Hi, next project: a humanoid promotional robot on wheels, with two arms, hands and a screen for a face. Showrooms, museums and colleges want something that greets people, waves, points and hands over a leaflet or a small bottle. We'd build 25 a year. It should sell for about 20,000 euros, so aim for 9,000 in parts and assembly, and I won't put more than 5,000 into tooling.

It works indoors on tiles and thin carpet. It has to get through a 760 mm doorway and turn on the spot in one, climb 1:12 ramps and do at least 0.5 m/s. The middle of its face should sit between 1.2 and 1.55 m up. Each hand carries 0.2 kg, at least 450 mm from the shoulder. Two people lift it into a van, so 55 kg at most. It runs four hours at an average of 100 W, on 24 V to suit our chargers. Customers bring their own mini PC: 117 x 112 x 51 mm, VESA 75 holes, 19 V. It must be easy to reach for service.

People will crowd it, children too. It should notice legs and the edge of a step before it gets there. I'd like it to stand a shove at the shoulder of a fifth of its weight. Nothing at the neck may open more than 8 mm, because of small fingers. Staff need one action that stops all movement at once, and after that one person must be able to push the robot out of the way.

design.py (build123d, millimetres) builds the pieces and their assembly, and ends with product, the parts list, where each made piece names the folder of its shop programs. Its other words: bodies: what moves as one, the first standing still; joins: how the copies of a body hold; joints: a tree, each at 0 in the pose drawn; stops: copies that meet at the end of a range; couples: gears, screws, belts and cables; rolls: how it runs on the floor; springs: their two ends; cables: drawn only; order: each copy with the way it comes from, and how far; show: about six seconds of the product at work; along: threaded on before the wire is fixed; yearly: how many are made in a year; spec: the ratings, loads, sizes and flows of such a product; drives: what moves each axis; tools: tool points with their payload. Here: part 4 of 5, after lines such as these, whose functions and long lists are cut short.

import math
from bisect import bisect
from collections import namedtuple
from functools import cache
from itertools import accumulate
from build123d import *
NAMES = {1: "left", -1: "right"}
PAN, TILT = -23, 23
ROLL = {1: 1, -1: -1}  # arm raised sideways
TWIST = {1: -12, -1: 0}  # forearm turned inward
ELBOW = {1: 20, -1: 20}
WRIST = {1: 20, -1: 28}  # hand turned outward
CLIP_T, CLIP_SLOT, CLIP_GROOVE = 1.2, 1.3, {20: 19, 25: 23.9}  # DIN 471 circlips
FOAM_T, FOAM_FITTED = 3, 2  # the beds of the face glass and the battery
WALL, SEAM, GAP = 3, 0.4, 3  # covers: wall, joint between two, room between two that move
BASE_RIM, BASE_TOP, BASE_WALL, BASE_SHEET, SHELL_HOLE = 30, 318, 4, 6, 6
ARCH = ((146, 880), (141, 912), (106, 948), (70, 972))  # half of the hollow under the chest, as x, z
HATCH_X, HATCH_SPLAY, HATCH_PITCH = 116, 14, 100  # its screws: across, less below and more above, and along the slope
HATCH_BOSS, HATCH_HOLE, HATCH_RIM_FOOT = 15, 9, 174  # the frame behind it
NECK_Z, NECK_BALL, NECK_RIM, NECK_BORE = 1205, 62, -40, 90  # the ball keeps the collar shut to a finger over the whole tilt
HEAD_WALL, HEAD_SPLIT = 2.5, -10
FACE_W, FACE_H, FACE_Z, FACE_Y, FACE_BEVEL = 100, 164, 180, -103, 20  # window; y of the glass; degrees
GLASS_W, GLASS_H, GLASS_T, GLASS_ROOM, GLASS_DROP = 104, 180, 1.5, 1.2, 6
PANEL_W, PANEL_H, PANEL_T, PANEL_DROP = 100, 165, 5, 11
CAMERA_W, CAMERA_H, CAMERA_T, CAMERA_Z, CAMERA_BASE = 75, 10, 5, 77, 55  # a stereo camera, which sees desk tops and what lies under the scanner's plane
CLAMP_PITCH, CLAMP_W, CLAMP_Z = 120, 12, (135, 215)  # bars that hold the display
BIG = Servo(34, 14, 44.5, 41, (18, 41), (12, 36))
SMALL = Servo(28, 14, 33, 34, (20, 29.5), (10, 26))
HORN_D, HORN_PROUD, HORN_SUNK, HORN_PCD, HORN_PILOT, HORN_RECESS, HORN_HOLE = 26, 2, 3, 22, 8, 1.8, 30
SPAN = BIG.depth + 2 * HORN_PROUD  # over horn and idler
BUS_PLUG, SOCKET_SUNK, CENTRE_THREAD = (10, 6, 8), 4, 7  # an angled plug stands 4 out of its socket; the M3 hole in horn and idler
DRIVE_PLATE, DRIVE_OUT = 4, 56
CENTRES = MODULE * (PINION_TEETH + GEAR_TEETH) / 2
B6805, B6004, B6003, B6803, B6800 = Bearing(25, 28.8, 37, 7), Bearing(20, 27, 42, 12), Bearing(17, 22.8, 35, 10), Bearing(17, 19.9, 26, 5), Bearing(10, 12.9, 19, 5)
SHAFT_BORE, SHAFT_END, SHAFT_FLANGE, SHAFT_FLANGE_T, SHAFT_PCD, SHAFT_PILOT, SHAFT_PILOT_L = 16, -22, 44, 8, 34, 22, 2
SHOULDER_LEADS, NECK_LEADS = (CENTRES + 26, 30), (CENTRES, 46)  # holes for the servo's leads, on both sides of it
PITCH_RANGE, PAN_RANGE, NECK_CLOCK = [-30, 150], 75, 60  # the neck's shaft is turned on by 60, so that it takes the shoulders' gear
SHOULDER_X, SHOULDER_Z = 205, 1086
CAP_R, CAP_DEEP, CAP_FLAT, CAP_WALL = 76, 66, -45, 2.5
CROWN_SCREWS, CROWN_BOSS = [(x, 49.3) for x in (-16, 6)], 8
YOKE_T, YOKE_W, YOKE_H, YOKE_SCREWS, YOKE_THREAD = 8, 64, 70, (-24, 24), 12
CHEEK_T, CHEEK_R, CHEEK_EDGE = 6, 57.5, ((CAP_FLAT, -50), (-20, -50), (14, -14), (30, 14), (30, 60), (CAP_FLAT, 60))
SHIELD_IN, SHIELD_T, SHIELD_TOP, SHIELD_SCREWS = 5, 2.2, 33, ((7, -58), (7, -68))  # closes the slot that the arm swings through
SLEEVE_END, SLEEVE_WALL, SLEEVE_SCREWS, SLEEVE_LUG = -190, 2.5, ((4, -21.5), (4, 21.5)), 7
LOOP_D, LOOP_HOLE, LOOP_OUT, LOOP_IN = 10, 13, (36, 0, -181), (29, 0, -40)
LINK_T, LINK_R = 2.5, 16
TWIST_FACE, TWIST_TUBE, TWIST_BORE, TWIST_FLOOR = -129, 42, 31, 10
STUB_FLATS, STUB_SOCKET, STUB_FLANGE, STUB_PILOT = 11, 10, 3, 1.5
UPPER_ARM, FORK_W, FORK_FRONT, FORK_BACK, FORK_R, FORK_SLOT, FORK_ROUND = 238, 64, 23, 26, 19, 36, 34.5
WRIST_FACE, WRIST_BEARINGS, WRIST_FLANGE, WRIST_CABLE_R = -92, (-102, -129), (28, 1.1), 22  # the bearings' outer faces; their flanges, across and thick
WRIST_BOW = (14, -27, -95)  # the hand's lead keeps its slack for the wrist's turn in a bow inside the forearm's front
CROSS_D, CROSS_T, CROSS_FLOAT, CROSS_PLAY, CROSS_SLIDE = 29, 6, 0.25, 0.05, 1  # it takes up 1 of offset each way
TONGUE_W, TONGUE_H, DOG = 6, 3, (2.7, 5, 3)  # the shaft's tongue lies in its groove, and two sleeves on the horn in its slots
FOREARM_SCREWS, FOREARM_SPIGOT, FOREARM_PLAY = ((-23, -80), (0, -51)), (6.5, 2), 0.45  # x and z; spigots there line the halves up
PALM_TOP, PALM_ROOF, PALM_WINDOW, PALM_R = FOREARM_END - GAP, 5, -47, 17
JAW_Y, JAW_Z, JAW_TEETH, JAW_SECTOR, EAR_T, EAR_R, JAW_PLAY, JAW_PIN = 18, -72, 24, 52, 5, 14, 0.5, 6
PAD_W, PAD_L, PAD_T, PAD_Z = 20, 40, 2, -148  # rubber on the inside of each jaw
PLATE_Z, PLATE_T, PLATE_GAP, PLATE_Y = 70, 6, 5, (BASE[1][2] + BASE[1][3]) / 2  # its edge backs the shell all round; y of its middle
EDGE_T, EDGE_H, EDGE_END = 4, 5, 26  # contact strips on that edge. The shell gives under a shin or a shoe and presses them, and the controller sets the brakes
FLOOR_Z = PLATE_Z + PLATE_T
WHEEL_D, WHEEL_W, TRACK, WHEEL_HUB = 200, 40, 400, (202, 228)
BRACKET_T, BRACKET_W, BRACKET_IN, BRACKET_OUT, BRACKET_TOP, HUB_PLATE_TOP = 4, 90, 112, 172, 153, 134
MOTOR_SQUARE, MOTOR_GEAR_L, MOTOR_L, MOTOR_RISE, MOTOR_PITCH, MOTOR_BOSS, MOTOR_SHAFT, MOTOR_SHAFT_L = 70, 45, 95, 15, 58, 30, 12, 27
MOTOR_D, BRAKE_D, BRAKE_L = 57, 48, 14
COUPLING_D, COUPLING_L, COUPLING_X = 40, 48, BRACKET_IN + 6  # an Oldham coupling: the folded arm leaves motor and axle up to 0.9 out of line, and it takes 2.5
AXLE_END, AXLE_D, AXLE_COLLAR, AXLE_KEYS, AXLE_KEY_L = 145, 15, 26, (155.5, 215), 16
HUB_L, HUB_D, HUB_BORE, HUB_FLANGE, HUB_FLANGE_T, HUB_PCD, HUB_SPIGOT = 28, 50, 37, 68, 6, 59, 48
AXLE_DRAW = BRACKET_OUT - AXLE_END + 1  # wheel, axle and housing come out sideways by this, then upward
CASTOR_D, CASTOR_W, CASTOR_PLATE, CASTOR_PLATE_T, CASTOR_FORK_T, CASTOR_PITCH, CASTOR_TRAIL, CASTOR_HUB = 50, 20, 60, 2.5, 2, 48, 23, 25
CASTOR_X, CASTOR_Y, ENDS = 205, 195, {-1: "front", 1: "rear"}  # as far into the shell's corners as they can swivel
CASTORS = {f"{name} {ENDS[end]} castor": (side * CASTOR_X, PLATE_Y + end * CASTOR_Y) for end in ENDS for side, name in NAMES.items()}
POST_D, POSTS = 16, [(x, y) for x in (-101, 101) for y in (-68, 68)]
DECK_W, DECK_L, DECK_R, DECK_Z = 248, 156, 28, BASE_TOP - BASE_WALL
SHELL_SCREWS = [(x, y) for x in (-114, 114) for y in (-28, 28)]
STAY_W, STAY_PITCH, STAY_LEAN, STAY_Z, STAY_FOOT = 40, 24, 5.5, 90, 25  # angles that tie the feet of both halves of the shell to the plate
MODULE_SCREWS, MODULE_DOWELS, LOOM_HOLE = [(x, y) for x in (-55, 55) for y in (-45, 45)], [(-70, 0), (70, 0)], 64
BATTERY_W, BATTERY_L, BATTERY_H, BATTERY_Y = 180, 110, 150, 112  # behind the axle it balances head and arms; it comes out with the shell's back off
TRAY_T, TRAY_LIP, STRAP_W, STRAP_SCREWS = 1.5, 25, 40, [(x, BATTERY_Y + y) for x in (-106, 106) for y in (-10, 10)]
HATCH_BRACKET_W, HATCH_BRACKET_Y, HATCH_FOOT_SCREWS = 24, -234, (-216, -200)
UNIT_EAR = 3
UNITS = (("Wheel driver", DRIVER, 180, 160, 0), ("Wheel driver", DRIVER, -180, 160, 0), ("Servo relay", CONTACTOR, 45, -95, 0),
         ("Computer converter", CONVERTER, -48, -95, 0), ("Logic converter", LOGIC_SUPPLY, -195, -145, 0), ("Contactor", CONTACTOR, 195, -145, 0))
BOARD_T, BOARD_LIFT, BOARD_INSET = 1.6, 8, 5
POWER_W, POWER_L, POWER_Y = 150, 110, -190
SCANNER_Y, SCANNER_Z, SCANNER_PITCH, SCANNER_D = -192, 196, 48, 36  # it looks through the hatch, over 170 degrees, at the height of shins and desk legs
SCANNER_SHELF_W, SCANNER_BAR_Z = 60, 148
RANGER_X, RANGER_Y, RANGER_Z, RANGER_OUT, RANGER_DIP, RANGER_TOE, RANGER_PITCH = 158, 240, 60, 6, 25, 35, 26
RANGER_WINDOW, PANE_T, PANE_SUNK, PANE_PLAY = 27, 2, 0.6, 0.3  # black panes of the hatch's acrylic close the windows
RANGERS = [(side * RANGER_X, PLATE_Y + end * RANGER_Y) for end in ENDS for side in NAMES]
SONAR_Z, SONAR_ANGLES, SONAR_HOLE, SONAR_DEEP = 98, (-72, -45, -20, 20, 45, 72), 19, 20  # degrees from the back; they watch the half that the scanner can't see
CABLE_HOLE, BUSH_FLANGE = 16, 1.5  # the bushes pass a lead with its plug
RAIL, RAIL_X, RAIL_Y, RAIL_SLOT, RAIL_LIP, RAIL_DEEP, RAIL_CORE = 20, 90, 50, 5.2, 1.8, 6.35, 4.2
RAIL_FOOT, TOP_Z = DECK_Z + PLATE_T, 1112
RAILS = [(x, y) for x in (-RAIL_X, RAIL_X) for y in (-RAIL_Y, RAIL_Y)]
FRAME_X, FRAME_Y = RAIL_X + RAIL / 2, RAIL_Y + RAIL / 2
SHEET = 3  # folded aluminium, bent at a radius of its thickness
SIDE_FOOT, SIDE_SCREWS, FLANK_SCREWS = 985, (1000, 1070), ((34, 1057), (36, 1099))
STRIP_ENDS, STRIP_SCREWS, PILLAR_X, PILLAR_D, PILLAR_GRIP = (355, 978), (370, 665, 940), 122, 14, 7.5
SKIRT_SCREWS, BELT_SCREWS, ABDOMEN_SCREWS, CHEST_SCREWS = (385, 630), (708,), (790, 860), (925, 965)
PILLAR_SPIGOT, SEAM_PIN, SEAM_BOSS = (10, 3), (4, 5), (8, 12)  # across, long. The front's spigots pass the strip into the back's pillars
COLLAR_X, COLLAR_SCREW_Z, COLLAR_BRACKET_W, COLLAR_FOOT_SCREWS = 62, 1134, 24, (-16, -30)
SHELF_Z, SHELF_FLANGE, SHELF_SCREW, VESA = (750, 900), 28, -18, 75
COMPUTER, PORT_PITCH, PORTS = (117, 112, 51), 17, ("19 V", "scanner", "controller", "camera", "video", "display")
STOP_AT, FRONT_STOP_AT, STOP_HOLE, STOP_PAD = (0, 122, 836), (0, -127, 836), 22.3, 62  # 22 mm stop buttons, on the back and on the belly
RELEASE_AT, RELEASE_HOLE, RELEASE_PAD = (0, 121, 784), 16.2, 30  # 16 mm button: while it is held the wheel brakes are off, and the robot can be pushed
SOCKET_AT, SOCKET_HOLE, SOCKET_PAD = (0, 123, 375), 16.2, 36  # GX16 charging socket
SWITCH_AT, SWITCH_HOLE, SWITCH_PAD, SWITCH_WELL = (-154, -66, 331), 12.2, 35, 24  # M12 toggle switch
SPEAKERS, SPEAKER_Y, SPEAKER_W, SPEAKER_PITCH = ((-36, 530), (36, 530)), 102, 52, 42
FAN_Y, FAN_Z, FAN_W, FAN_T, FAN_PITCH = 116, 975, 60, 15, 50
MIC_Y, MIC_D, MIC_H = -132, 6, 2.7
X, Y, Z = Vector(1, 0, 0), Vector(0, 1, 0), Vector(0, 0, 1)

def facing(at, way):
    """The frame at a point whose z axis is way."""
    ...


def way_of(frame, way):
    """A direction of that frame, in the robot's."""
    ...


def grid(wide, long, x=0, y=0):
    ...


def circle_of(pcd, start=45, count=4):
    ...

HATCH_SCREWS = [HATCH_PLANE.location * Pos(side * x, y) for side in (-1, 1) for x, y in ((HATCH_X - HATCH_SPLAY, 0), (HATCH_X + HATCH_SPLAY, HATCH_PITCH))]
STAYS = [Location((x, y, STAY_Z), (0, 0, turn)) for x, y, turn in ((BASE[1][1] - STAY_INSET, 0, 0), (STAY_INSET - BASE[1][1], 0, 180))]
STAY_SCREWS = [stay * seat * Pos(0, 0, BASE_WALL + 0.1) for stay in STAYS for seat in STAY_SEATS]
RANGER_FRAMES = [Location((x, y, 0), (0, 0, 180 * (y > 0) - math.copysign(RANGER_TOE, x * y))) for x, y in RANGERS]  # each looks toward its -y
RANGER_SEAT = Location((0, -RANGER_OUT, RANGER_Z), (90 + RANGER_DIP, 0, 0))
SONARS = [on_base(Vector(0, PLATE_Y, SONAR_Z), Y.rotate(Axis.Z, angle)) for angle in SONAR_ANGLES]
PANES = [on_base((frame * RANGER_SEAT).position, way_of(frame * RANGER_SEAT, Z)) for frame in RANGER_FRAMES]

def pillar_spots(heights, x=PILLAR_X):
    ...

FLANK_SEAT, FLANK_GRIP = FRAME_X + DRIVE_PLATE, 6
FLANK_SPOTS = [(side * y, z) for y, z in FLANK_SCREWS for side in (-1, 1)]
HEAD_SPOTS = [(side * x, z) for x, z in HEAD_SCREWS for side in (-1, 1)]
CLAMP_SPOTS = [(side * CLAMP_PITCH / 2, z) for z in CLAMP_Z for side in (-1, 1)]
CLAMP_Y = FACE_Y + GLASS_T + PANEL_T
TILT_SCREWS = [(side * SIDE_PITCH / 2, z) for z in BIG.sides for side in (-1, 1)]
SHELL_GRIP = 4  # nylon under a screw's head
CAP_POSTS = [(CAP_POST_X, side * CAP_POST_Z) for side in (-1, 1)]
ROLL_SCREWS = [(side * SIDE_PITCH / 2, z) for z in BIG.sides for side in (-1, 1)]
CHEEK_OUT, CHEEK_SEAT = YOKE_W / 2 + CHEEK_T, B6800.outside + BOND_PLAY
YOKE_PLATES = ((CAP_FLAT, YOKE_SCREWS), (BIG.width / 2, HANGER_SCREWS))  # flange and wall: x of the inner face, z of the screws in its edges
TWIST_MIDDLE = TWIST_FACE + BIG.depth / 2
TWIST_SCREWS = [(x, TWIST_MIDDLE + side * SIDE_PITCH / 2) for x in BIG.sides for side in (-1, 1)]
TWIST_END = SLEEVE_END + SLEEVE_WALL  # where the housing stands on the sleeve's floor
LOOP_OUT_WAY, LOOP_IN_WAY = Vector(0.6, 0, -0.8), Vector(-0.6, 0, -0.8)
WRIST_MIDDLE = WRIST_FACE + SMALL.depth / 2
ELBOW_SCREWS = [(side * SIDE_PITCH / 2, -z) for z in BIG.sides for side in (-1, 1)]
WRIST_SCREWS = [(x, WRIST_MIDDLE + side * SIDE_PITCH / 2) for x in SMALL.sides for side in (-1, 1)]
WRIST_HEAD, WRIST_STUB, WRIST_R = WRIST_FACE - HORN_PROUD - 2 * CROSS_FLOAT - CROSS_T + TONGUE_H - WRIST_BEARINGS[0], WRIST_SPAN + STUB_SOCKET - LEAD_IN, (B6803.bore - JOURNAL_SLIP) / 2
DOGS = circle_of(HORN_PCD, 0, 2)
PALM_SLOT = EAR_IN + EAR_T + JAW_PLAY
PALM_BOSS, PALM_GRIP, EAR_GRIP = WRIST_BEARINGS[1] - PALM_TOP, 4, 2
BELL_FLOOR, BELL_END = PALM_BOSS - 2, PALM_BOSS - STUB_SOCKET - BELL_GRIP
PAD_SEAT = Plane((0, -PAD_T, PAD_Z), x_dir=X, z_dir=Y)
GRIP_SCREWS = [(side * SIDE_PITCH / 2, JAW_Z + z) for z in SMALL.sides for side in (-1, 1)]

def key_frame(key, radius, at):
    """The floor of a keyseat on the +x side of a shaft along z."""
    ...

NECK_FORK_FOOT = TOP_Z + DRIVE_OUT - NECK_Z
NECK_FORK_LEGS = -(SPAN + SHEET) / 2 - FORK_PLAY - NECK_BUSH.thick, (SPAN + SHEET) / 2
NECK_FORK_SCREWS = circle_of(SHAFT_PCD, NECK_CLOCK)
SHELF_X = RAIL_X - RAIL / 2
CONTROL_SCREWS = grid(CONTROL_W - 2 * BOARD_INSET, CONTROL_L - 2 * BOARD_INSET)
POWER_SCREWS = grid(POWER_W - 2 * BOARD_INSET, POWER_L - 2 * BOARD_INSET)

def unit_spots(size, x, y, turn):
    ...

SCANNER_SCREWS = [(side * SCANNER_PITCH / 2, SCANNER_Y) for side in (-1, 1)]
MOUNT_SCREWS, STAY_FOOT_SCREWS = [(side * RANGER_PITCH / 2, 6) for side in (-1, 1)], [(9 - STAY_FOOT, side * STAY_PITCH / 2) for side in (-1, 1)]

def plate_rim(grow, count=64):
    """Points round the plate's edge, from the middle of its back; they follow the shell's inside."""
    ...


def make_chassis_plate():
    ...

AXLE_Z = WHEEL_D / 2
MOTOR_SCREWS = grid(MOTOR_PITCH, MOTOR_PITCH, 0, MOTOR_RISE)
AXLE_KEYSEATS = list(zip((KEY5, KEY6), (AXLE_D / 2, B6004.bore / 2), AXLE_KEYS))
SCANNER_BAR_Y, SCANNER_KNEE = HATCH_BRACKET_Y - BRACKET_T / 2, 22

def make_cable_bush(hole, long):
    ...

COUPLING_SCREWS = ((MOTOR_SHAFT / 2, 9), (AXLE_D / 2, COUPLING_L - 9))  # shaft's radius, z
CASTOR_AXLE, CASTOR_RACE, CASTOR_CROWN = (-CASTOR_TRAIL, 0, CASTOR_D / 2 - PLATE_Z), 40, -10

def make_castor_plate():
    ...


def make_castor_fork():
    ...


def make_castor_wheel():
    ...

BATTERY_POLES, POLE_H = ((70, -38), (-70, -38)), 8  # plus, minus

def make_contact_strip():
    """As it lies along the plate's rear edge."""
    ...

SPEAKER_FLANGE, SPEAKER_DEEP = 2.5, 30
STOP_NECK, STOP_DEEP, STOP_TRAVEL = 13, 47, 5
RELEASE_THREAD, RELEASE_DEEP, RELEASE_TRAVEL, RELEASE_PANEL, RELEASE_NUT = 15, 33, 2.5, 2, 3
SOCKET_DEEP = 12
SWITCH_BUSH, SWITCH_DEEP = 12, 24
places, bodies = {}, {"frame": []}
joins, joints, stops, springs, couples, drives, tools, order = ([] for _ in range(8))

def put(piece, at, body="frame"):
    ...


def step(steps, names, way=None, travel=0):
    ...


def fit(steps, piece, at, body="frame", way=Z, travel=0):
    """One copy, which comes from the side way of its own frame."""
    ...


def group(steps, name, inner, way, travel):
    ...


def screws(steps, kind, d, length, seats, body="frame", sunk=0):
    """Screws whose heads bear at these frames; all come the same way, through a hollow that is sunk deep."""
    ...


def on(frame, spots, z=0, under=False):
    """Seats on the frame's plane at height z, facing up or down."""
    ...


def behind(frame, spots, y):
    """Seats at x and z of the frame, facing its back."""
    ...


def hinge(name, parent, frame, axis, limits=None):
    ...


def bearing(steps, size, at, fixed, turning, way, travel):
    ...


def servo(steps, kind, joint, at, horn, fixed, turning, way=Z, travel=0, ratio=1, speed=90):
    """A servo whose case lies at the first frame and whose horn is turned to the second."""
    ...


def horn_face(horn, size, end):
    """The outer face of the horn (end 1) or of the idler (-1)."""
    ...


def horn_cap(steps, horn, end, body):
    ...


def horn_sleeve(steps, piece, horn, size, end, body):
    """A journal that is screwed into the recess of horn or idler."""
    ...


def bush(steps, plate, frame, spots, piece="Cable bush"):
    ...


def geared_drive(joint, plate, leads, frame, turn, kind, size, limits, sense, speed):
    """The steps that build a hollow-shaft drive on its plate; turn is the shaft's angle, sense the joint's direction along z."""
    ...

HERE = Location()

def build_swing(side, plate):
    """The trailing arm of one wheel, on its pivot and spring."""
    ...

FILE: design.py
def build_wheel(side, swing):
    name, turn = NAMES[side] + " wheel", Rot(0, 0, 90 - 90 * side)
    along = lambda x: turn * Plane((x, 0, AXLE_Z), x_dir=Y, z_dir=X).location
    steps = []
    motor = step(steps, [put("Gearmotor case", along(BRACKET_IN), swing), put("Gearmotor shaft", along(BRACKET_IN), name)])
    fit(steps, "Coupling", along(COUPLING_X), name, travel=30)
    group(order, name + " motor", steps, Z, 90)
    screws(order, "Cap", 5, 12, on(along(BRACKET_IN), MOTOR_SCREWS, BRACKET_T), swing)
    steps = []
    housing = fit(steps, "Wheel housing", along(BRACKET_OUT), swing)
    joins.append([bearing(steps, 6004, along(BRACKET_OUT), swing, name, -Z, 20)[0], housing, "press"])
    bench = []
    axle = fit(bench, "Axle", along(0), name)
    joins.append([bearing(bench, 6004, along(BRACKET_OUT + HUB_L - B6004.width), swing, name, -Z, 60)[1], axle, "press"])
    fit(bench, "Axle spacer", along(BRACKET_OUT + B6004.width), name, -Z, 50)
    group(steps, name + " axle with its bearing", bench, X * side, 70)
    joins.append([fit(steps, "Circlip 20", along(BRACKET_OUT - CLIP_T), name, -Z, 30), axle, "snap"])
    for key, radius, at in AXLE_KEYSEATS:
        fit(steps, f"Key {key.width}x{AXLE_KEY_L}", along(0) * key_frame(key, radius, at).location, name, travel=10)
    step(steps, [put("Wheel centre", along(0), name), put("Tyre", along(0), name)], X * side, 60)
    fit(steps, "Wheel washer", along(WHEEL_HUB[1]), name, travel=10)
    screws(steps, "Cap", 6, 16, [along(WHEEL_HUB[1] + 2)], name)
    order.extend([{"group": name + " and axle", "steps": steps}, {"put": [f"@{name} and axle"], "path": [X * side * AXLE_DRAW, Z * 160]}])
    screws(order, "Cap", 4, 10, on(along(BRACKET_OUT), circle_of(HUB_PCD), HUB_FLANGE_T), swing, WHEEL_HUB[1] - BRACKET_OUT - HUB_FLANGE_T)
    screws(order, "Set", 5, 10, [along(COUPLING_X) * facing((0, radius + 10, z), Y) for radius, z in COUPLING_SCREWS], name)
    hinge(name, swing, along(TRACK / 2), Z * side)
    drives.append({"joint": name, "by": motor, "rated": 8.6, "peak": 16, "speed": 360, "brake": True})


def build_castor(name, x, y):
    at = Location((x, y, PLATE_Z), (0, 0, -90))
    step(order, [put("Castor plate", at), put("Castor fork", at, name), put("Castor wheel", at, name + " wheel")], -Z, 40)
    screws(order, "Cap", 6, 8, on(HERE, grid(CASTOR_PITCH, CASTOR_PITCH, x, y), PLATE_Z - CASTOR_PLATE_T, under=True))
    hinge(name, "frame", at, Z)
    hinge(name + " wheel", name, at * Pos(CASTOR_AXLE), Y)


def build_board(steps, piece, frame, spots):
    step(steps, [put("Board spacer", at) for at in on(frame, spots)], Z, 15)
    fit(steps, piece, frame * Pos(0, 0, BOARD_LIFT), travel=30)
    screws(steps, "Cap", 3, 14, on(frame, spots, BOARD_LIFT + BOARD_T))


STRIPS = {name: Location((0, PLATE_Y - end * PLATE_Y, PLATE_Z + (PLATE_T - EDGE_H) / 2), (0, 0, 90 - 90 * end)) for end, name in ENDS.items()}


def build_chassis():
    plate = fit(order, "Chassis plate", Pos(0, 0, PLATE_Z))
    bush(order, plate, Pos(0, 0, FLOOR_Z), RANGERS)
    for at in STRIPS.values():  # by their own tape
        joins.append([fit(order, "Contact strip", at, way=Y, travel=250), plate, "glue"])
    for side in (1, -1):
        build_wheel(side, build_swing(side, plate))
    for name, at in CASTORS.items():
        build_castor(name, *at)
    for k, frame in enumerate(RANGER_FRAMES):
        steps = []
        fit(steps, "Sensor mount", frame)
        fit(steps, "Range sensor", frame * RANGER_SEAT, travel=15)
        screws(steps, "Tapping", 2.9, 9.5, on(frame * RANGER_SEAT, [(x, 0) for x, _ in MOUNT_SCREWS], 3))
        group(order, f"drop sensor {k + 1}", steps, -Z, 20)
        screws(order, "Tapping", 2.9, 13, on(frame, MOUNT_SCREWS, FLOOR_Z))
    step(order, [put("Shell stay", at) for at in STAYS], Z, 20)
    screws(order, "Cap", 4, 10, [at for stay in STAYS for at in on(stay, STAY_FOOT_SCREWS, FLOOR_Z + BRACKET_T - STAY_Z)])
    for piece, size, x, y, turn in UNITS:
        fit(order, piece, Location((x, y, FLOOR_Z), (0, 0, turn)), travel=60)
    screws(order, "Cap", 4, 10, on(HERE, [at for _, *unit in UNITS for at in unit_spots(*unit)], FLOOR_Z + UNIT_EAR))
    build_board(order, "Power board", Pos(0, POWER_Y, FLOOR_Z), POWER_SCREWS)
    fit(order, "Battery tray", Pos(0, BATTERY_Y, FLOOR_Z), travel=100)
    fit(order, "Battery", Pos(0, BATTERY_Y, FLOOR_Z + TRAY_T), travel=130)
    steps = []
    strap = fit(steps, "Battery strap", Pos(0, BATTERY_Y, FLOOR_Z + TRAY_T))
    joins.append([fit(steps, "Battery pad", Pos(0, BATTERY_Y, FLOOR_Z + TRAY_T + BATTERY_H + FOAM_FITTED - FOAM_T), way=-Z, travel=20), strap, "glue"])  # by its own tape
    group(order, "padded strap", steps, Z, 170)
    screws(order, "Cap", 5, 10, on(HERE, STRAP_SCREWS, FLOOR_Z + 2 * TRAY_T))
    step(order, [put("Hatch bracket", Pos(side * HATCH_X, 0, 0)) for side in (1, -1)], -Y, 110)
    screws(order, "Cap", 4, 10, on(HERE, [(side * HATCH_X, y) for side in (1, -1) for y in HATCH_FOOT_SCREWS], PLATE_Z, under=True))
    fit(order, "Scanner mount", HERE, way=-Y, travel=80)
    screws(order, "Button", 4, 8, [facing((side * HATCH_X, SCANNER_BAR_Y - SHEET, SCANNER_BAR_Z), -Y) for side in (1, -1)])
    fit(order, "Laser scanner", Pos(0, SCANNER_Y, SCANNER_Z), travel=30)
    screws(order, "Cap", 3, 8, on(HERE, SCANNER_SCREWS, SCANNER_Z + 4))
    step(order, [put("Post", at) for at in on(HERE, POSTS, FLOOR_Z)], Z, 170)
    screws(order, "Cap", 6, 16, on(HERE, POSTS, PLATE_Z, under=True))
    deck = fit(order, "Deck", Pos(0, 0, DECK_Z), travel=20)
    screws(order, "Sunk", 6, 16, on(HERE, POSTS, DECK_Z))
    joins.extend([dowel, deck, "press"] for dowel in step(order, [put("Dowel 8x12", at) for at in on(HERE, MODULE_DOWELS, DECK_Z - PLATE_T)], Z, 15))


def build_shell():
    for piece, end, sonars in (("Base shell", -1, []), ("Base back", 1, SONARS)):
        steps = []
        half = fit(steps, piece, HERE)
        joins.extend([fit(steps, "Sensor window", at * Pos(0, 0, -PANE_SUNK - PANE_T), travel=10), half, "glue"] for at in PANES if at.position.Y * end > 0)
        joins.extend([fit(steps, "Sonar", at, travel=25), half, "press"] for at in sonars)
        group(order, ENDS[end] + " half of the shell", steps, Y * end, 290)
    screws(order, "Button", 5, 10, on(HERE, SHELL_SCREWS, BASE_TOP))
    for k in range(0, len(STAY_SCREWS), 2):
        screws(order, "Button", 4, 10, STAY_SCREWS[k:k + 2])
    steps = []
    joins.append([fit(steps, "Hatch frame", HERE), fit(steps, "Hatch", HERE, travel=140), "glue"])
    group(order, "framed hatch", steps, Z, 160)
    screws(order, "Button", 4, 20, [at * Pos(0, 0, HATCH_BOSS) for at in HATCH_SCREWS])


def shoulder_frame(side):
    return Location((side * SHOULDER_X, 0, SHOULDER_Z), (0, 0, 90 - 90 * side))


def bolts(steps, spots, thick):
    """Bolts through a sheet and the rail behind it; spots are x, y and z on the rail's face, and the way that it looks along x."""
    faces = [Plane((x, y, z), x_dir=Z, z_dir=X * way).location for x, y, z, way in spots]
    screws(steps, "Cap", 4, 30, [at * Pos(0, 0, thick) for at in faces])
    step(steps, [put("Flange nut M4", at * Location((0, 0, -RAIL), (180, 0, 0))) for at in faces], way_of(faces[0], -Z), 12)


def build_column():
    """The torso module, which is bolted to the deck as one."""
    steps = []
    strips = {side: [(side * FRAME_X, -side * RAIL_Y, z, side) for z in STRIP_SCREWS] for side in (1, -1)}
    plates = {side: [(side * FRAME_X, y, z, side) for y in (-RAIL_Y, RAIL_Y) for z in SIDE_SCREWS] for side in (1, -1)}
    shelves = {(z, side): [(side * SHELF_X, y, z + SHELF_SCREW, -side) for y in (-RAIL_Y, RAIL_Y)] for z in SHELF_Z for side in (1, -1)}
    bush(steps, fit(steps, "Foot plate", Pos(0, 0, DECK_Z)), Pos(0, 0, RAIL_FOOT), [(0, 0)], "Loom bush")
    step(steps, [put("Rail", at) for at in on(HERE, RAILS, RAIL_FOOT)], Z, 20)
    screws(steps, "Button", 5, 16, on(HERE, RAILS, DECK_Z, under=True))
    for z in SHELF_Z:
        shelf = []
        fit(shelf, "Shelf", Pos(0, 0, z))
        if z == SHELF_Z[0]:
            fit(shelf, "Computer", Pos(0, 0, z), travel=20)
            screws(shelf, "Cap", 4, 8, on(HERE, grid(VESA, VESA), z - SHEET, under=True))
        else:
            build_board(shelf, "Controller board", Pos(0, 0, z), CONTROL_SCREWS)
        group(steps, f"shelf at {z}", shelf, -Y, 130)
        for side in (1, -1):
            bolts(steps, shelves[z, side], SHEET)
    for side in (1, -1):
        fit(steps, "Cover strip", Rot(0, 0, 90 - 90 * side), way=X, travel=30)
        bolts(steps, strips[side], SHEET)
        frame = shoulder_frame(side) * Plane((CAP_FLAT - DRIVE_OUT, 0, 0), x_dir=-Z, z_dir=X).location
        joint = NAMES[side] + " shoulder pitch"
        group(steps, joint + " drive", geared_drive(joint, "Side plate", SHOULDER_LEADS, frame, 0, "Shoulder servo", BIG, PITCH_RANGE, -side, 120), X * side, 50)
        bolts(steps, plates[side], DRIVE_PLATE)
    neck = geared_drive("neck pan", "Top plate", NECK_LEADS, Location((0, 0, TOP_Z), (0, 0, 90)), PAN + NECK_CLOCK, "Small servo", SMALL, [-PAN_RANGE - PAN, PAN_RANGE - PAN], 1, 90)
    step(neck, [put("Collar bracket", Pos(side * COLLAR_X, 0, TOP_Z)) for side in (1, -1)], Z, 20)
    screws(neck, "Cap", 4, 8, on(HERE, [(side * COLLAR_X, y) for side in (1, -1) for y in COLLAR_FOOT_SCREWS], TOP_Z + SHEET))
    group(steps, "neck drive", neck, Z, 50)
    screws(steps, "Cap", 5, 16, on(HERE, RAILS, TOP_Z))
    group(order, "torso", steps, Z, 30)
    screws(order, "Cap", 6, 12, on(HERE, MODULE_SCREWS, RAIL_FOOT))


NECK = Location((0, 0, NECK_Z), (0, 0, PAN))
SKULL = NECK * Rot(TILT, 0, 0)
FACE = SKULL * Plane((0, FACE_Y, FACE_Z), x_dir=X, z_dir=-Y).location


def build_head():
    pan, tilt = "neck pan", "neck tilt"
    steps = []
    fork = fit(steps, "Neck fork", NECK, pan)
    joins.append([fit(steps, "Neck bush", NECK * facing((NECK_FORK_LEGS[0] + SHEET / 2, 0, 0), X), pan, travel=8), fork, "press"])
    group(order, "bushed neck fork", steps, Z, 20)
    screws(order, "Cap", 4, 10, on(NECK, NECK_FORK_SCREWS, NECK_FORK_FOOT + SHEET), pan)
    seat = Plane((BIG.depth / 2, 0, 0), x_dir=Z, z_dir=X).location
    servo(order, "Arm servo", tilt, SKULL * seat, NECK * seat, tilt, pan, X, 50, speed=60)
    horn_cap(order, NECK * seat, 1, pan)
    horn_sleeve(order, "Neck sleeve", NECK * seat, BIG, -1, pan)
    fit(order, "Head back", SKULL, tilt, Y, 100)
    screws(order, "Cap", 2.5, 8, behind(SKULL, TILT_SCREWS, BIG.width / 2 + SHELL_GRIP), tilt)
    steps = []
    shell = fit(steps, "Head front", SKULL, tilt)
    gasket = fit(steps, "Glass gasket", FACE * Pos(0, 0, FOAM_FITTED), tilt, -Z, 110)
    glass, _ = step(steps, [put("Face glass", FACE, tilt), put("Display panel", FACE, tilt)], way_of(SKULL, Y), 110)
    joins.extend([gasket, other, "glue"] for other in (shell, glass))  # it is sticky on both sides
    joins.append([fit(steps, "Camera", FACE * Pos(0, CAMERA_Z, -GLASS_T), tilt, -Z, 100), glass, "glue"])  # by its own tape
    step(steps, [put("Display clamp", SKULL * Plane((0, CLAMP_Y, z), x_dir=X, z_dir=Y).location, tilt) for z in CLAMP_Z], way_of(SKULL, Y), 100)
    screws(steps, "Tapping", 2.9, 9.5, behind(SKULL, CLAMP_SPOTS, CLAMP_Y + SHEET), tilt)
    group(order, "face", steps, way_of(SKULL, -Y), 70)
    screws(order, "Tapping", 3.5, 16, behind(SKULL, HEAD_SPOTS, HEAD_SPLIT + SHELL_GRIP), tilt)
    hinge(tilt, pan, NECK, X, [-25 - TILT, 25 - TILT])  # toward the ends of the pan a full bow meets the collar, and software must limit it


def close_cover(front, back, spots, front_fittings=None, back_fittings=None):
    for piece, way, fittings in ((front, -Y, front_fittings), (back, Y, back_fittings)):
        steps = []
        cover = fit(steps, piece, HERE)
        if piece == front:
            joins.extend([insert, cover, "press"] for insert in step(steps, [put("Insert", at) for at in behind(HERE, spots, SHEET / 2 + PILLAR_SPIGOT[1])], Y, 10))
        if fittings:
            fittings(steps, cover)
        if len(steps) > 1:
            group(order, piece.lower() + " half", steps, way, 160)
        else:
            step(order, cover, way, 160)
    screws(order, "Cap", 4, 10, behind(HERE, spots, SHEET / 2 + PILLAR_GRIP))


SWITCH = Plane(SWITCH_AT, x_dir=Y, z_dir=-X).location
STOP, RELEASE, SOCKET = (Plane(at, x_dir=X, z_dir=Y).location for at in (STOP_AT, RELEASE_AT, SOCKET_AT))
FRONT_STOP = Plane(FRONT_STOP_AT, x_dir=X, z_dir=-Y).location


def fit_switch(steps, _):
    steps.append({"put": [put("Main switch", SWITCH * Pos(0, 0, -WALL))], "path": [X * 70, Y * 100]})
    fit(steps, "Switch boot", SWITCH, travel=30)

def fit_sound_and_socket(steps, _):
    frames = [Plane((x, SPEAKER_Y, z), x_dir=X, z_dir=-Y).location for x, z in SPEAKERS]
    step(steps, [put("Speaker", at) for at in frames], -Y, 110)
    screws(steps, "Tapping", 2.9, 9.5, [seat for at in frames for seat in on(at, grid(SPEAKER_PITCH, SPEAKER_PITCH), SPEAKER_FLANGE)])
    fit(steps, "Charging socket", SOCKET * Pos(0, 0, -WALL), way=-Z, travel=30)
    fit(steps, "Socket nut", SOCKET, travel=15)


def pressed(name, at, travel):
    joints.append({"name": name, "type": "slide", "on": "frame", "moves": name, "at": at.position, "axis": way_of(at, -Z), "range": [0, travel]})


def fit_stop(steps, name, at):
    step(steps, [put("Stop button body", at), put("Stop button head", at, name)], way_of(at, Z), 25)
    fit(steps, "Stop button nut", at * Pos(0, 0, -WALL - 6), way=-Z, travel=20)
    fit(steps, "Stop button contacts", at, way=-Z, travel=20)
    pressed(name, at, STOP_TRAVEL)


def fit_front_stop(steps, _):
    fit_stop(steps, "front stop button", FRONT_STOP)


def fit_buttons(steps, _):
    fit_stop(steps, "stop button", STOP)
    step(steps, [put("Release button body", RELEASE), put("Release button head", RELEASE, "release button")], Y, 40)
    fit(steps, "Release button nut", RELEASE * Pos(0, 0, RELEASE_PANEL - WALL), way=-Z, travel=35)
    pressed("release button", RELEASE, RELEASE_TRAVEL)


def fit_microphone(steps, chest):
    joins.append([fit(steps, "Microphone", Pos(0, MIC_Y, ARCH[-1][1] + WALL), way=Y, travel=140), chest, "glue"])


def fit_fan(steps, _):
    at = Plane((0, FAN_Y, FAN_Z), x_dir=X, z_dir=-Y).location
    fit(steps, "Fan", at, travel=120)
    screws(steps, "Tapping", 3.5, 22, on(at, grid(FAN_PITCH, FAN_PITCH), FAN_T))


def build_covers():
    close_cover("Skirt front", "Skirt back", pillar_spots(SKIRT_SCREWS), fit_switch, fit_sound_and_socket)
    close_cover("Belt front", "Belt back", pillar_spots(BELT_SCREWS))
    close_cover("Abdomen front", "Abdomen back", pillar_spots(ABDOMEN_SCREWS), fit_front_stop, fit_buttons)
    for side in (1, -1):
        fit(order, f"Side panel {NAMES[side]}", HERE, way=X * side, travel=80)
        screws(order, "Button", 4, 10, [facing((side * (FLANK_SEAT + FLANK_GRIP), y, z), X * side) for y, z in FLANK_SPOTS])
    close_cover("Chest", "Back cover", pillar_spots(CHEST_SCREWS), fit_microphone, fit_fan)
    close_cover("Bib front", "Bib back", pillar_spots([COLLAR_SCREW_Z], COLLAR_X))


def arm_frames(side):
    """Shoulder, upper arm, elbow fork, forearm and hand. From the fork on, -y is the front on both sides."""
    shoulder = shoulder_frame(side)
    upper = shoulder * Rot(0, -ROLL[side], 0)
    fork = upper * Location((0, 0, -UPPER_ARM), (0, 0, 90 - 90 * side + side * TWIST[side]))
    forearm = fork * Rot(-ELBOW[side], 0, 0)
    return shoulder, upper, fork, forearm, forearm * Location((0, 0, PALM_TOP), (0, 0, side * WRIST[side]))


def bus_plug(steps, case, at, body):
    """The plug in the socket on the -y side of a big servo whose middle lies at that frame."""
    joins.append([fit(steps, "Bus plug", at * Plane((0, SOCKET_SUNK - BIG.width / 2, 0), x_dir=X, z_dir=-Y).location, body, travel=10), case, "snap"])


def down(z):
    return Location((0, 0, z), (180, 0, 0))


def build_wrist(steps, side, forearm, hand, elbow, wrist):
    """Bearings, shaft and servo, in the forearm's back half."""
    from_front = lambda names, lift: steps.append({"put": names, "path": [way_of(forearm, Z) * lift, way_of(forearm, -Y) * 40]})
    back, top = fit(steps, f"Forearm back {NAMES[side]}", forearm, elbow), hand * down(WRIST_BEARINGS[0] - PALM_TOP)
    upper = [put("Bearing 6803 outer ring", top, elbow), put("Bearing 6803 inner ring", top, wrist)]
    from_front(upper, B6803.width + 1)
    fit(steps, "Wrist spacer", top * Pos(0, 0, B6803.width), wrist, travel=25)
    lower = bearing(steps, 6803, forearm * Pos(0, 0, WRIST_BEARINGS[1]), elbow, wrist, -Z, 10)
    joins.extend([outer, back, "press"] for outer, _ in (upper, lower))
    from_front([put("Wrist shaft", top, wrist)], WRIST_STUB + 1)
    bench, face = [], hand * down(WRIST_FACE - PALM_TOP)
    servo(bench, "Small servo", wrist, forearm * Rot(0, 0, 90 - 90 * side) * down(WRIST_FACE), face * Rot(0, 0, 45), elbow, wrist, speed=120)
    step(bench, [put("Drive sleeve", at, wrist) for at in on(face, DOGS, HORN_PROUD)], way_of(face, Z), 10)
    screws(bench, "Cap", 2.5, 6, on(face, DOGS, HORN_PROUD + DOG[2]), wrist)
    fit(bench, "Cross disc", face * Pos(0, 0, HORN_PROUD + CROSS_FLOAT), wrist, travel=10)
    group(steps, wrist + " servo", bench, way_of(hand, -Y), 45)  # the disc slides onto the tongue
    screws(steps, "Cap", 2.5, 8, behind(forearm, [(side * x, z) for x, z in WRIST_SCREWS], SMALL.width / 2 + SHELL_GRIP), elbow)


def build_arm(side):
    pitch, roll, twist, elbow, wrist, grip, jaw = (f"{NAMES[side]} {name}" for name in ("shoulder pitch", "shoulder roll", "arm twist", "elbow", "wrist roll", "grip", "front jaw"))
    shoulder, upper, fork, forearm, hand = arm_frames(side)

    def cheek(steps, face):
        bench, frame = [], shoulder * Plane.XZ.offset(-face * (YOKE_W + CHEEK_T) / 2 - CHEEK_T / 2).location
        plate = fit(bench, "Yoke cheek", frame, pitch)
        joins.append([bearing(bench, 6800, frame * Pos(0, 0, (CHEEK_T - B6800.width) / 2), pitch, roll, Z, 10)[0], plate, "glue"])  # retaining compound: a press would pinch the thin ring
        group(steps, plate + " with its bearing", bench, way_of(shoulder, Y * face), 15)

    def cheek_screws(steps, face, plates):
        screws(steps, "Button", 4, 16, [shoulder * facing((x + YOKE_T / 2, face * CHEEK_OUT, z), Y * face) for x, heights in plates for z in heights], pitch)

    steps, (flange, wall) = [], (shoulder * Plane.YZ.offset(x).location for x, _ in YOKE_PLATES)
    joins.append([fit(steps, "Yoke", flange, pitch), fit(steps, "Yoke bush", flange * Pos(0, 0, YOKE_T), pitch, travel=10), "press"])
    cheek(steps, 1)
    cheek_screws(steps, 1, YOKE_PLATES[:1])
    group(order, NAMES[side] + " yoke", steps, way_of(shoulder, X), 20)
    screws(order, "Cap", 4, 16, on(flange, circle_of(SHAFT_PCD, 0), YOKE_T), pitch)

    steps, horn = [], fork * down(UPPER_ARM + TWIST_FACE)
    twist_case, _ = servo(steps, "Arm servo", twist, upper * down(TWIST_FACE), horn, roll, twist)
    shaft = fit(steps, "Twist shaft", horn * Pos(0, 0, HORN_PROUD), twist, travel=10)
    screws(steps, "Cap", 2.5, 6, on(horn, circle_of(HORN_PCD), HORN_PROUD + STUB_FLANGE), twist)
    housing = fit(steps, "Twist housing", upper, roll, -Z, 110)
    rings = bearing(steps, 6003, upper * Pos(0, 0, TWIST_END), roll, twist, -Z, 25)
    joins.extend([[rings[0], housing, "press"], [rings[1], shaft, "glue"]])  # retaining compound: a press would go through the servo
    seat, bench = Plane((0, -BIG.depth / 2, 0), x_dir=Z, z_dir=-Y).location, []
    servo(bench, "Shoulder servo", roll, shoulder * seat, upper * seat, pitch, roll, speed=150)
    fit(bench, "Yoke wall", wall, pitch, travel=10)
    screws(bench, "Cap", 2.5, 12, on(wall, ROLL_SCREWS, YOKE_T), pitch)
    for face in (1, -1):  # servo and shield are laid on the first link, and the second on them
        link = lambda spots: [upper * facing((x, face * (SPAN / 2 + LINK_T), z), Y * face) for x, z in spots]
        fit(steps, "Arm link", upper * Plane.XZ.offset(-face * (SPAN + LINK_T) / 2 - LINK_T / 2).location, roll, Z * -face, 10)
        screws(steps, "Cap", 2.5, 12, link(TWIST_SCREWS), roll)
        if face > 0:
            group(steps, roll + " servo", bench, way_of(upper, -Y), 20)
        disc = horn_face(upper * seat, BIG, -face) * Pos(0, 0, LINK_T)
        fit(steps, "Trunnion", disc, roll, travel=10)
        screws(steps, "Cap", 2.5, 10, on(disc, circle_of(HORN_PCD), STUB_FLANGE), roll)
        if face > 0:
            fit(steps, "Shoulder shield", upper, roll, X, 40)
        screws(steps, "Tapping", 2.9, 9.5, link(SHIELD_SCREWS), roll)
    group(order, NAMES[side] + " upper arm", steps, way_of(upper, -Y), 90)
    cheek_screws(order, 1, YOKE_PLATES[1:])
    cheek(order, -1)
    cheek_screws(order, -1, YOKE_PLATES)
    fit(order, "Yoke crown", shoulder, pitch, travel=50)
    for face in (1, -1):
        screws(order, "Tapping", 2.9, 13, [shoulder * facing((x, face * CHEEK_OUT, z), Y * face) for x, z in CROWN_SCREWS], pitch)
    cap = shoulder * Rot(90 - 90 * side, 0, 0)
    fit(order, "Cap front", cap, pitch, -Y, 90)
    fit(order, "Cap back", cap, pitch, Y, 30)
    screws(order, "Tapping", 3.5, 13, behind(cap, CAP_POSTS, CHEEK_OUT + SHELL_GRIP), pitch)
    bus_plug(order, twist_case, upper * Pos(0, 0, TWIST_MIDDLE), roll)  # the elbow's lead; its other plug is passed out through the sleeve's loop hole
    fit(order, "Sleeve", upper, roll, -Z, 170)
    screws(order, "Tapping", 2.9, 9.5, on(upper, SLEEVE_SCREWS, SLEEVE_END, under=True), roll)
    fit(order, "Elbow fork", fork, twist, -Z, 20)
    screws(order, "Cap", 5, 16, [fork * down(FORK_SLOT)], twist)

    steps = []
    build_wrist(steps, side, forearm, hand, elbow, wrist)
    seat = Plane((BIG.depth / 2, 0, 0), x_dir=-Z, z_dir=X).location
    elbow_case, _ = servo(steps, "Arm servo", elbow, forearm * seat, fork * seat, elbow, twist, -Y, 50)
    screws(steps, "Cap", 2.5, 8, behind(forearm, ELBOW_SCREWS, BIG.width / 2 + SHELL_GRIP), elbow)

    fit(steps, "Palm", hand, wrist, -Z, 35)
    screws(steps, "Cap", 5, 16, [hand * down(BELL_END)], wrist, PALM_R - JAW_Z)
    bench, axis = [], hand * Plane((SMALL.depth / 2, JAW_Y, JAW_Z), x_dir=Z, z_dir=X).location
    servo(bench, "Small servo", grip, axis, axis, wrist, grip)
    rear = fit(bench, "Rear jaw", hand, grip, -Z, 40)
    joins.append([fit(bench, "Grip pad", hand * Rot(0, 0, 180) * PAD_SEAT.location, grip, travel=10), rear, "glue"])
    screws(bench, "Cap", 2.5, 6, on(axis, circle_of(HORN_PCD), HORN_PROUD + EAR_GRIP), grip)
    group(steps, NAMES[side] + " rear jaw", bench, way_of(hand, -Z), 60)
    screws(steps, "Cap", 2.5, 6, behind(hand, GRIP_SCREWS, JAW_Y + SMALL.width / 2 + EAR_GRIP), wrist)
    for end in (1, -1):  # the sleeves centre the jaw on horn and idler, and bear in the palm
        horn_sleeve(steps, "Jaw sleeve", axis, SMALL, end, grip)
    bench = []
    front = fit(bench, "Front jaw", hand, jaw)
    joins.append([fit(bench, "Grip pad", hand * PAD_SEAT.location, jaw, travel=10), front, "glue"])
    fit(bench, "Jaw pin", hand * facing((-PALM_SLOT, -JAW_Y, JAW_Z), X), wrist, travel=55)
    group(steps, NAMES[side] + " pinned jaw", bench, way_of(hand, -Y), 50)
    for way in (-1, 1):
        screws(steps, "Cap", 3, 10, [hand * facing((way * (PALM_SLOT + PALM_GRIP), -JAW_Y, JAW_Z), X * way)], wrist)
    group(order, NAMES[side] + " forearm", steps, way_of(forearm, -Z), 45)
    for end in (1, -1):
        horn_cap(order, fork * seat, end, twist)
    bus_plug(order, elbow_case, forearm * Rot(0, 90, 0), elbow)  # the lead is laid into the open forearm, and the front shuts it in
    fit(order, f"Forearm front {NAMES[side]}", forearm, elbow, -Y, 40)
    screws(order, "Tapping", 2.9, 13, behind(forearm, [(side * x, z) for x, z in FOREARM_SCREWS], SHELL_GRIP), elbow)

    # Each range stands alone; a hand that twists inward meets the belt when it hangs, and can press the front stop button when the arm is bent. Software must limit both
    hinge(roll, pitch, shoulder, -Y, [-1 - ROLL[side], 90 - ROLL[side]])
    hinge(twist, roll, fork, Z * side, [-60 - TWIST[side], 60 - TWIST[side]])
    hinge(elbow, twist, fork, -X, [-ELBOW[side], 110 - ELBOW[side]])
    hinge(wrist, elbow, hand, Z * side, [-45 - WRIST[side], 45 - WRIST[side]])
    hinge(grip, wrist, hand * Pos(0, JAW_Y, JAW_Z), X, [0, 30])  # each jaw 30: 60 between them
    hinge(jaw, wrist, hand * Pos(0, -JAW_Y, JAW_Z), X, [-30, 0])
    couples.append({"follows": jaw, "drive": grip, "ratio": -1, "between": [front, rear]})
    tools.append({"on": front, "at": (hand * Pos(0, 0, PAD_Z)).position, "payload_kg": 0.2})


build_chassis()
build_column()
build_shell()
build_head()
build_covers()
for arm in (1, -1):
    build_arm(arm)



# The servos' leads have a bus plug at both ends, which passes every bush and hole on their way. Leads to the boards go in with their small end first.
# The head's video lead is an HDMI ribbon whose plugs unclip, and its two USB leads have 4-pin plugs 7 wide at the head's end; all pass the neck's shaft.
# Plugs on the two boards, as x and y on each
POWER_PLUGS = {"switch": (-58, 28), "status": (-42, 28), "stop": (-27, 28), "charger": (-11, 28), "servos": (9, 28), "battery": (30, 28), "contactor": (52, 28), "release": (18, 46),
               "logic": (-56, -26), "computer": (-34, -26), "right wheel": (-12, -26), "left wheel": (12, -26),
               "right brake": (28, -42), "left brake": (38, -42), "relay": (44, -28), "coil": (57, -26)}
CONTROL_PLUGS = {**{f"{NAMES[side]} {name}": (side * 45, y) for side in NAMES for name, y in (("rear range", 30), ("wheel", 16), ("supply", 2), ("front range", -12))},
                 **{f"{NAMES[side]} {name}": (side * x, y) for side in NAMES for name, x, y in (("speaker", 36, 43), ("arm", 25, -27))},
                 "status": (-45, -28), "fan": (20, 43), "torso": (0, -27), "computer": (-24, -42), "microphone": (-61, -5),
                 "sonar": (61, 23), "rear edge": (61, -20), "front edge": (61, -30)}
HEAVY_PITCH, BEND_RADII = 7.2, 3.1  # between the poles of an XT60 plug; a cable's bends, in diameters
CHANNEL_X, UNDER_DECK = 95, 243  # the loom gathers under the deck, and climbs between the rails of each side
RED, BLACK_LEAD, GREY_LEAD = "red rubber", "black rubber", "grey rubber"
cables = []


def along(body, frame, *points):
    return [(body, (frame * Pos(*point)).position) for point in points]


def fixed(*points):
    return along("frame", HERE, *points)


def lead(d, finish, way):
    """A cable along straight runs between the points of its way, each on a body, with a bend at each corner."""
    runs = [(b - a).normalized() for (_, a), (_, b) in zip(way, way[1:])]
    through = [[*way[0], runs[0]]]
    for (body, corner), before, after in zip(way[1:], runs, runs[1:]):
        back = BEND_RADII * d * math.tan(math.radians(before.get_angle(after)) / 2)
        through += [[body, corner - before * back, before], [body, corner + after * back, after]] if back > 0.2 else [[body, corner, after]]
    cables.append({"d": d, "finish": finish, "through": [*through, [*way[-1], runs[-1]]]})


def rising(at, height):
    """From a terminal straight up to the height at which its cable runs."""
    return fixed(at, (at[0], at[1], height))


def power(plug, height, shift=0):
    x, y = POWER_PLUGS[plug]
    return rising((x + shift, POWER_Y + y, FLOOR_Z + BOARD_LIFT + BOARD_T), height)


def control(plug, height):
    return rising((*CONTROL_PLUGS[plug], SHELF_Z[1] + BOARD_LIFT + BOARD_T), height)


def terminal(piece, copy, shift, height):
    size = next(size for name, size, *_ in UNITS if name == piece)
    return rising(tuple((places[piece][copy] * Pos(shift, 5 - size.wide / 2, size.high - 8)).position), height)


def port(name):
    x, z = (PORTS.index(name) - (len(PORTS) - 1) / 2) * PORT_PITCH, SHELF_Z[0] + COMPUTER[2] / 2
    return fixed((x, 6 - COMPUTER[1] / 2, z), (x, -FRAME_Y - 15, z))


def up_to_controller(x, y, low, plug):
    """Through the deck at x and y, up a side of the column and down onto the plug."""
    plug_x, plug_y = CONTROL_PLUGS[plug]
    channel, top = (math.copysign(CHANNEL_X, plug_x), plug_y), SHELF_Z[1] + 45
    return fixed((x, y, low), (x, y, 400), (*channel, 500), (*channel, top)) + control(plug, top)[::-1]


def up_to_computer(x, y, low, name):
    mouth = port(name)
    return fixed((x, y, low), (x, y, 500), (mouth[1][1].X, mouth[1][1].Y, 700)) + mouth[::-1]


def round_wheel(plug, side, lane):
    """From a plug of the front row, out between board and hatch bracket and up beside the wheel; lanes lie side by side."""
    low, x = 115 + 9 * lane, side * (133 + 8 * lane)
    return power(plug, low) + fixed((side * 85, -196 - 30 * lane, low), (x, -178 - 8 * lane, low + 8), (x, -120, 190))


def wire_supply():
    for way, (x, y), finish in zip((1, -1), BATTERY_POLES, (RED, BLACK_LEAD)):
        lead(5, finish, power("battery", 262, way * HEAVY_PITCH / 2) + rising((x, BATTERY_Y + y, FLOOR_Z + TRAY_T + BATTERY_H + POLE_H), 272)[::-1])
    lead(7, RED, power("contactor", 170) + terminal("Contactor", 0, -6, 170)[::-1])
    lead(3, GREY_LEAD, power("coil", 105) + fixed((170, -200, 105), (208, -185, 145)) + terminal("Contactor", 0, 13, 145)[::-1])
    lead(8, RED, power("servos", 175) + terminal("Servo relay", 0, -12, 175)[::-1])
    lead(8, RED, terminal("Servo relay", 0, 12, 215) + up_to_controller(22, 4, 215, "left supply"))
    lead(4, GREY_LEAD, power("relay", 150) + terminal("Servo relay", 0, 0, 150)[::-1])  # coil and back contact
    lead(5, BLACK_LEAD, power("computer", 140) + terminal("Computer converter", 0, -14, 140)[::-1])
    lead(4, BLACK_LEAD, power("logic", 105) + fixed((-170, -200, 105), (-205, -185, 118)) + terminal("Logic converter", 0, -10, 118)[::-1])
    lead(4, BLACK_LEAD, terminal("Computer converter", 0, 12, 218) + up_to_computer(-4, 20, 218, "19 V"))
    lead(4, BLACK_LEAD, terminal("Logic converter", 0, 10, 190) + fixed((-150, 2, 235)) + up_to_controller(-24, 2, 240, "right supply"))
    lead(4, GREY_LEAD, power("status", 250) + up_to_controller(-6, -22, 250, "status"))
    lead(4, RED, power("stop", 230) + fixed((3, 4, 230), (3, 4, 620)) + along("frame", STOP, *[(0, y, 10 - STOP_DEEP) for y in (130, 19)]))
    # On to the front stop button, over the computer; unplugged, it holds the drives off
    lead(4, RED, along("frame", STOP, *[(0, y, 10 - STOP_DEEP) for y in (-19, -34)]) + along("frame", FRONT_STOP, *[(0, y, 10 - STOP_DEEP) for y in (34, 19)]))
    for way, finish in ((1, RED), (-1, GREY_LEAD)):  # to the release button and back
        lead(1.6, finish, power("release", 115, 3.75 * way) + fixed((way - 4, 8, 240), (way - 4, 8, 620))
             + along("frame", RELEASE, *[(way * x, y, 2 - RELEASE_DEEP) for x, y in ((22, 90), (22, 0), (4, 0))]))
    lead(5, BLACK_LEAD, power("switch", UNDER_DECK) + fixed((-16, -21, UNDER_DECK), (-16, -21, 350), (-116, -24, 350))
         + along("frame", SWITCH, (5, 0, -48), (5, 0, -WALL - SWITCH_DEEP)))
    lead(5, BLACK_LEAD, power("charger", UNDER_DECK) + fixed((13, -8, UNDER_DECK), (13, -8, 340), (4, 20, SOCKET_AT[2]))
         + along("frame", SOCKET, (0, 0, -60), (0, 0, -WALL - SOCKET_DEEP)))


def wire_wheels():
    for copy, (side, name) in enumerate(NAMES.items()):
        motor = lambda x, d, high: along(name + " swing", HERE, (side * x, 0, high), (side * x, 0, AXLE_Z + MOTOR_RISE + d / 2))
        lead(6, BLACK_LEAD, round_wheel(name + " wheel", side, 0) + fixed((side * 133, 60, 190)) + terminal("Wheel driver", copy, -side * 10, 190)[::-1])
        lead(6, BLACK_LEAD, terminal("Wheel driver", copy, -side * 25, 205) + fixed((side * 120, 30, 205)) + motor(45, MOTOR_D, 205))
        lead(3, BLACK_LEAD, round_wheel(name + " brake", side, 1) + fixed((side * 141, -35, 200)) + motor(10, BRAKE_D, 195))
        lead(4, GREY_LEAD, terminal("Wheel driver", copy, side * 10, 170) + fixed((side * 150, 65, 225)) + up_to_controller(side * 22, 14, 255, name + " wheel"))


def wire_sensors():
    corner = {-1: ((150, -160, 200), (145, -100, 245), (120, -12, 255)), 1: ((140, 195, 150), (115, 150, 215), (95, 120, 255))}  # up inside the shell, at each end
    up_corner = lambda side, end, inward=0: fixed(*[(side * (x - inward), y, z + inward) for x, y, z in corner[end]])
    for (x, y), frame in zip(RANGERS, RANGER_FRAMES):
        side, end = (int(math.copysign(1, v)) for v in (x, y))
        start, (loom_x, loom_y) = along("frame", frame, (0, -RANGER_OUT, RANGER_Z), (0, 0, RANGER_Z + 3), (0, 0, 94)), {-1: (23, -10), 1: (13, 24)}[end]
        lead(3, GREY_LEAD, start + up_corner(side, end) + up_to_controller(side * loom_x, loom_y, 255, f"{NAMES[side]} {ENDS[end]} range"))
    for end, k, loom in ((-1, 37, (17, -20)), (1, 59, (-15, 14))):
        tail = plate_rim(EDGE_T / 2)[k]
        lead(2.5, BLACK_LEAD, fixed(tail + Z * (PLATE_Z + EDGE_H), tail * 0.97 + Z * 90) + up_corner(1, end, 7) + up_to_controller(*loom, 290, ENDS[end] + " edge"))
    sockets = [[fixed(*[at.position + Z.cross(way_of(at, Z)) * 3 * way - way_of(at, Z) * deep for deep in (SONAR_DEEP, SONAR_DEEP + 11)]) for way in (-1, 1)] for at in SONARS]
    for (_, out), (into, _) in zip(sockets, sockets[1:]):  # from sonar to sonar, over the wheel drivers
        lead(3, BLACK_LEAD, out + fixed((out[1][1] + into[1][1]) / 2 + Z * 42) + into[::-1])
    lead(3, BLACK_LEAD, sockets[0][0] + fixed((232, 80, 170), (185, 100, 215), (125, 20, 270)) + up_to_controller(27, -3, 285, "sonar"))
    behind_scanner = [(0, SCANNER_Y + SCANNER_D / 2 + y, z) for y, z in ((1, SCANNER_Z + 5), (7.5, SCANNER_Z + 12), (7.5, 252))]
    lead(3, GREY_LEAD, fixed(*behind_scanner) + up_to_computer(10, -22, 255, "scanner"))


def wire_torso():
    low = SHELF_Z[1] + 30
    lead(3, GREY_LEAD, port("controller") + fixed((port("controller")[1][1].X, -FRAME_Y - 15, low)) + control("computer", low)[::-1])
    for shift, finish in ((-1.2, RED), (1.2, BLACK_LEAD)):
        lead(1.2, finish, [(body, at + X * shift) for body, at in control("microphone", 992) + rising((0, MIC_Y, ARCH[-1][1] + WALL + MIC_H), 992)[::-1]])
    lead(3, BLACK_LEAD, control("fan", low) + rising((CONTROL_PLUGS["fan"][0], FAN_Y - FAN_T / 2, FAN_Z - FAN_W / 2), low)[::-1])
    for (x, z), name in zip(SPEAKERS, ("right", "left")):
        lead(3, BLACK_LEAD, control(name + " speaker", low) + fixed((x, FRAME_Y + 8, low), (x, FRAME_Y + 8, z + 110)) + rising((x, SPEAKER_Y - 20, z + 18), z + 60)[::-1])


def to_pitch(side, way):
    """From inside the column through a side plate to a socket of the shoulder pitch servo; way is the side of it, along y."""
    (drop, wide), plate = SHOULDER_LEADS, CAP_FLAT - DRIVE_OUT
    beside = [(plate + BIG.depth / 2, side * way * y, z) for y, z in ((wide, -drop), (wide, -CENTRES), (BIG.width / 2 - SOCKET_SUNK, -CENTRES))]
    return along("frame", shoulder_frame(side), (plate - 30, side * way * wide, -drop), *beside)


def wire_head():
    """The torso's bus runs over both shoulder pitch servos to the neck's two."""
    pan, tilt, (y, x), socket, level = "neck pan", "neck tilt", NECK_LEADS, TOP_Z + SMALL.depth / 2, SHOULDER_Z - SHOULDER_LEADS[0]
    through_neck = lambda x, y, out: (fixed(*[((NECK * Pos(x, y)).position.X, (NECK * Pos(x, y)).position.Y, TOP_Z - 55)]) + along(pan, NECK, (x, y, -31), (1.5 * x, out, -14)))
    beside_pan = lambda side: fixed((side * x, y, TOP_Z - 55), (side * x, y, socket), (side * (SMALL.width / 2 - SOCKET_SUNK), y, socket))
    lead(4, BLACK_LEAD, control("torso", level) + to_pitch(-1, -1))
    lead(4, BLACK_LEAD, to_pitch(-1, 1)[::-1] + to_pitch(1, 1))
    lead(4, BLACK_LEAD, to_pitch(1, -1)[::-1] + fixed((x, -SHOULDER_LEADS[1], level)) + beside_pan(1))
    lead(4, BLACK_LEAD, beside_pan(-1)[::-1] + through_neck(0, 3.5, 30) + along(tilt, SKULL, (0, BIG.width / 2 + 2, 0)))
    ends = {"camera": (-3.8, -1, (-10, CAMERA_Z, -GLASS_T - CAMERA_T)), "video": (0, -4, (0, -15, -GLASS_T - PANEL_T - 9)), "display": (3.8, -1, (20, -15, -GLASS_T - PANEL_T - 9))}
    for name, (x, y, end) in ends.items():
        riser = fixed((port(name)[1][1].X, -FRAME_Y - 15, 960))
        lead(4 if name == "video" else 3, GREY_LEAD, port(name) + riser + through_neck(x, y, -30) + along(tilt, SKULL, (2 * x, -32, 60)) + along(tilt, FACE, (*end[:2], -55), end))


def wire_arm(side):
    """The servos hang on one bus, from socket to socket."""
    pitch, roll, twist, elbow, wrist = (f"{NAMES[side]} {name}" for name in ("shoulder pitch", "shoulder roll", "arm twist", "elbow", "wrist roll"))
    shoulder, upper, fork, forearm, hand = arm_frames(side)
    beside, mouth = BIG.width / 2 + 2.2, along("frame", shoulder, (CAP_FLAT - DRIVE_OUT - 52, 0, 0))
    lead(4, BLACK_LEAD, control(NAMES[side] + " arm", SHOULDER_Z - 50) + mouth + along(pitch, shoulder, (CAP_FLAT, 0, 0), (SOCKET_SUNK - BIG.width / 2, 0, 0)))
    lead(4, BLACK_LEAD, along(pitch, shoulder, (BIG.width / 2 - SOCKET_SUNK, 0, 0), (40, 0, 0))
         + along(roll, upper, (34, 0, -36), (-7, 12, -44), (-7, beside, -85), (0, beside, TWIST_MIDDLE)))
    outward = lambda *points: along(elbow, forearm, *[(side * x, y, z) for x, y, z in points])
    out, back = Vector(LOOP_OUT), Vector(LOOP_IN)
    loop = along(roll, upper, out + LOOP_OUT_WAY * 28) + outward(back - LOOP_IN_WAY * 38)
    lead(3, BLACK_LEAD, along(roll, upper, (0, -beside, TWIST_MIDDLE), (-12, -beside, TWIST_MIDDLE - 8), (-10, -29, -140), (22, -20, -152), out - LOOP_OUT_WAY * 14) + loop
         + outward(back + LOOP_IN_WAY * 15, (10, -beside, -49), (1, -beside, -38), (0, -beside, -BUS_PLUG[0] / 2)))
    lead(LOOP_D, "white plastic", along(roll, upper, out) + loop + outward(back))  # spiral wrap
    lead(3, BLACK_LEAD, outward((0, beside, 0), (0, beside, -40), (-10, beside, -51), (0, SMALL.width / 2 + 1.7, WRIST_MIDDLE)))
    lead(3, BLACK_LEAD, outward((0, -SMALL.width / 2 - 1.7, WRIST_MIDDLE), (WRIST_BOW[0], -SMALL.width / 2 - GAP, WRIST_MIDDLE), WRIST_BOW)
         + along(wrist, hand, *[(-side * WRIST_CABLE_R, 0, z) for z in (17, BELL_END - 8)], *[(0, JAW_Y - SMALL.width / 2 - 1.7, z) for z in (BELL_END - 18, JAW_Z)]))


# Supply rails
#   Battery 24 V 20 Ah, 60 A. The charging socket reaches it through 5 A and a Schottky diode, so its pins are dead; a link in the charger's plug blocks contactor and relay.
#   Drive 24 V, 30 A, behind the contactor: left and right wheel driver (10 A each; motors 3.8 A, 7 A peak).
#   Servo 24 V, 25 A, behind the servo relay: through the controller board to three RS-485 buses, 7.5 A each, on cores of 0.5 mm2 or more. Stalled all at once, the five servos of an arm
#     take 7.8 A and the four of the torso 7.2 A. They have no brakes: the relay's back contact lays their rail on 2.2 ohm, and a raised arm sinks against its motors at some 45 degrees a second.
#   Switched 24 V, 7.5 A, behind the main switch: computer converter, logic converter, and the coils of contactor and relay through both stop buttons in series and the controller's watchdog.
#     Either stop button, the watchdog and the main switch thus each cut all 16 drives at once, with no delay.
#   Brakes 24 V, 0.5 A: the wheels' spring brakes have their own transistor behind the stop buttons, so the controller parks with its arms live. The release button feeds them
#     from the battery through 2 A, also when switched off or stopped; the controller shuts down with a tenth of the charge left for it.
#   19 V 5 A, computer converter: computer, which feeds and reads scanner, depth camera and display by USB and HDMI.
#   5 V 5 A, logic converter: controller board with inertial unit, four range sensors, six sonars on one bus, two contact strips, microphone, amplifier for two speakers, fan.
# Each wheel driver feeds its motor's phases and reads its Hall encoder by one cable, and takes speed and direction from the controller by another.
wire_supply()
wire_wheels()
wire_sensors()
wire_torso()
wire_head()
for arm in NAMES:
    wire_arm(arm)


def copies(piece, shape):
    return [at * shape for at in places[piece]]


if __name__ == "__main__":
    assembly = Compound(children=[
        *copies("Chassis plate", make_chassis_plate()),  # Chassis plate
        *copies("Cable bush", make_cable_bush(CABLE_HOLE, PLATE_T)),  # Cable bush
        *copies("Contact strip", make_contact_strip()),  # Contact strip
        *copies("Castor plate", make_castor_plate()),  # Castor plate
        *copies("Castor fork", make_castor_fork()),  # Castor fork
        *copies("Castor wheel", make_castor_wheel()),  # Castor wheel
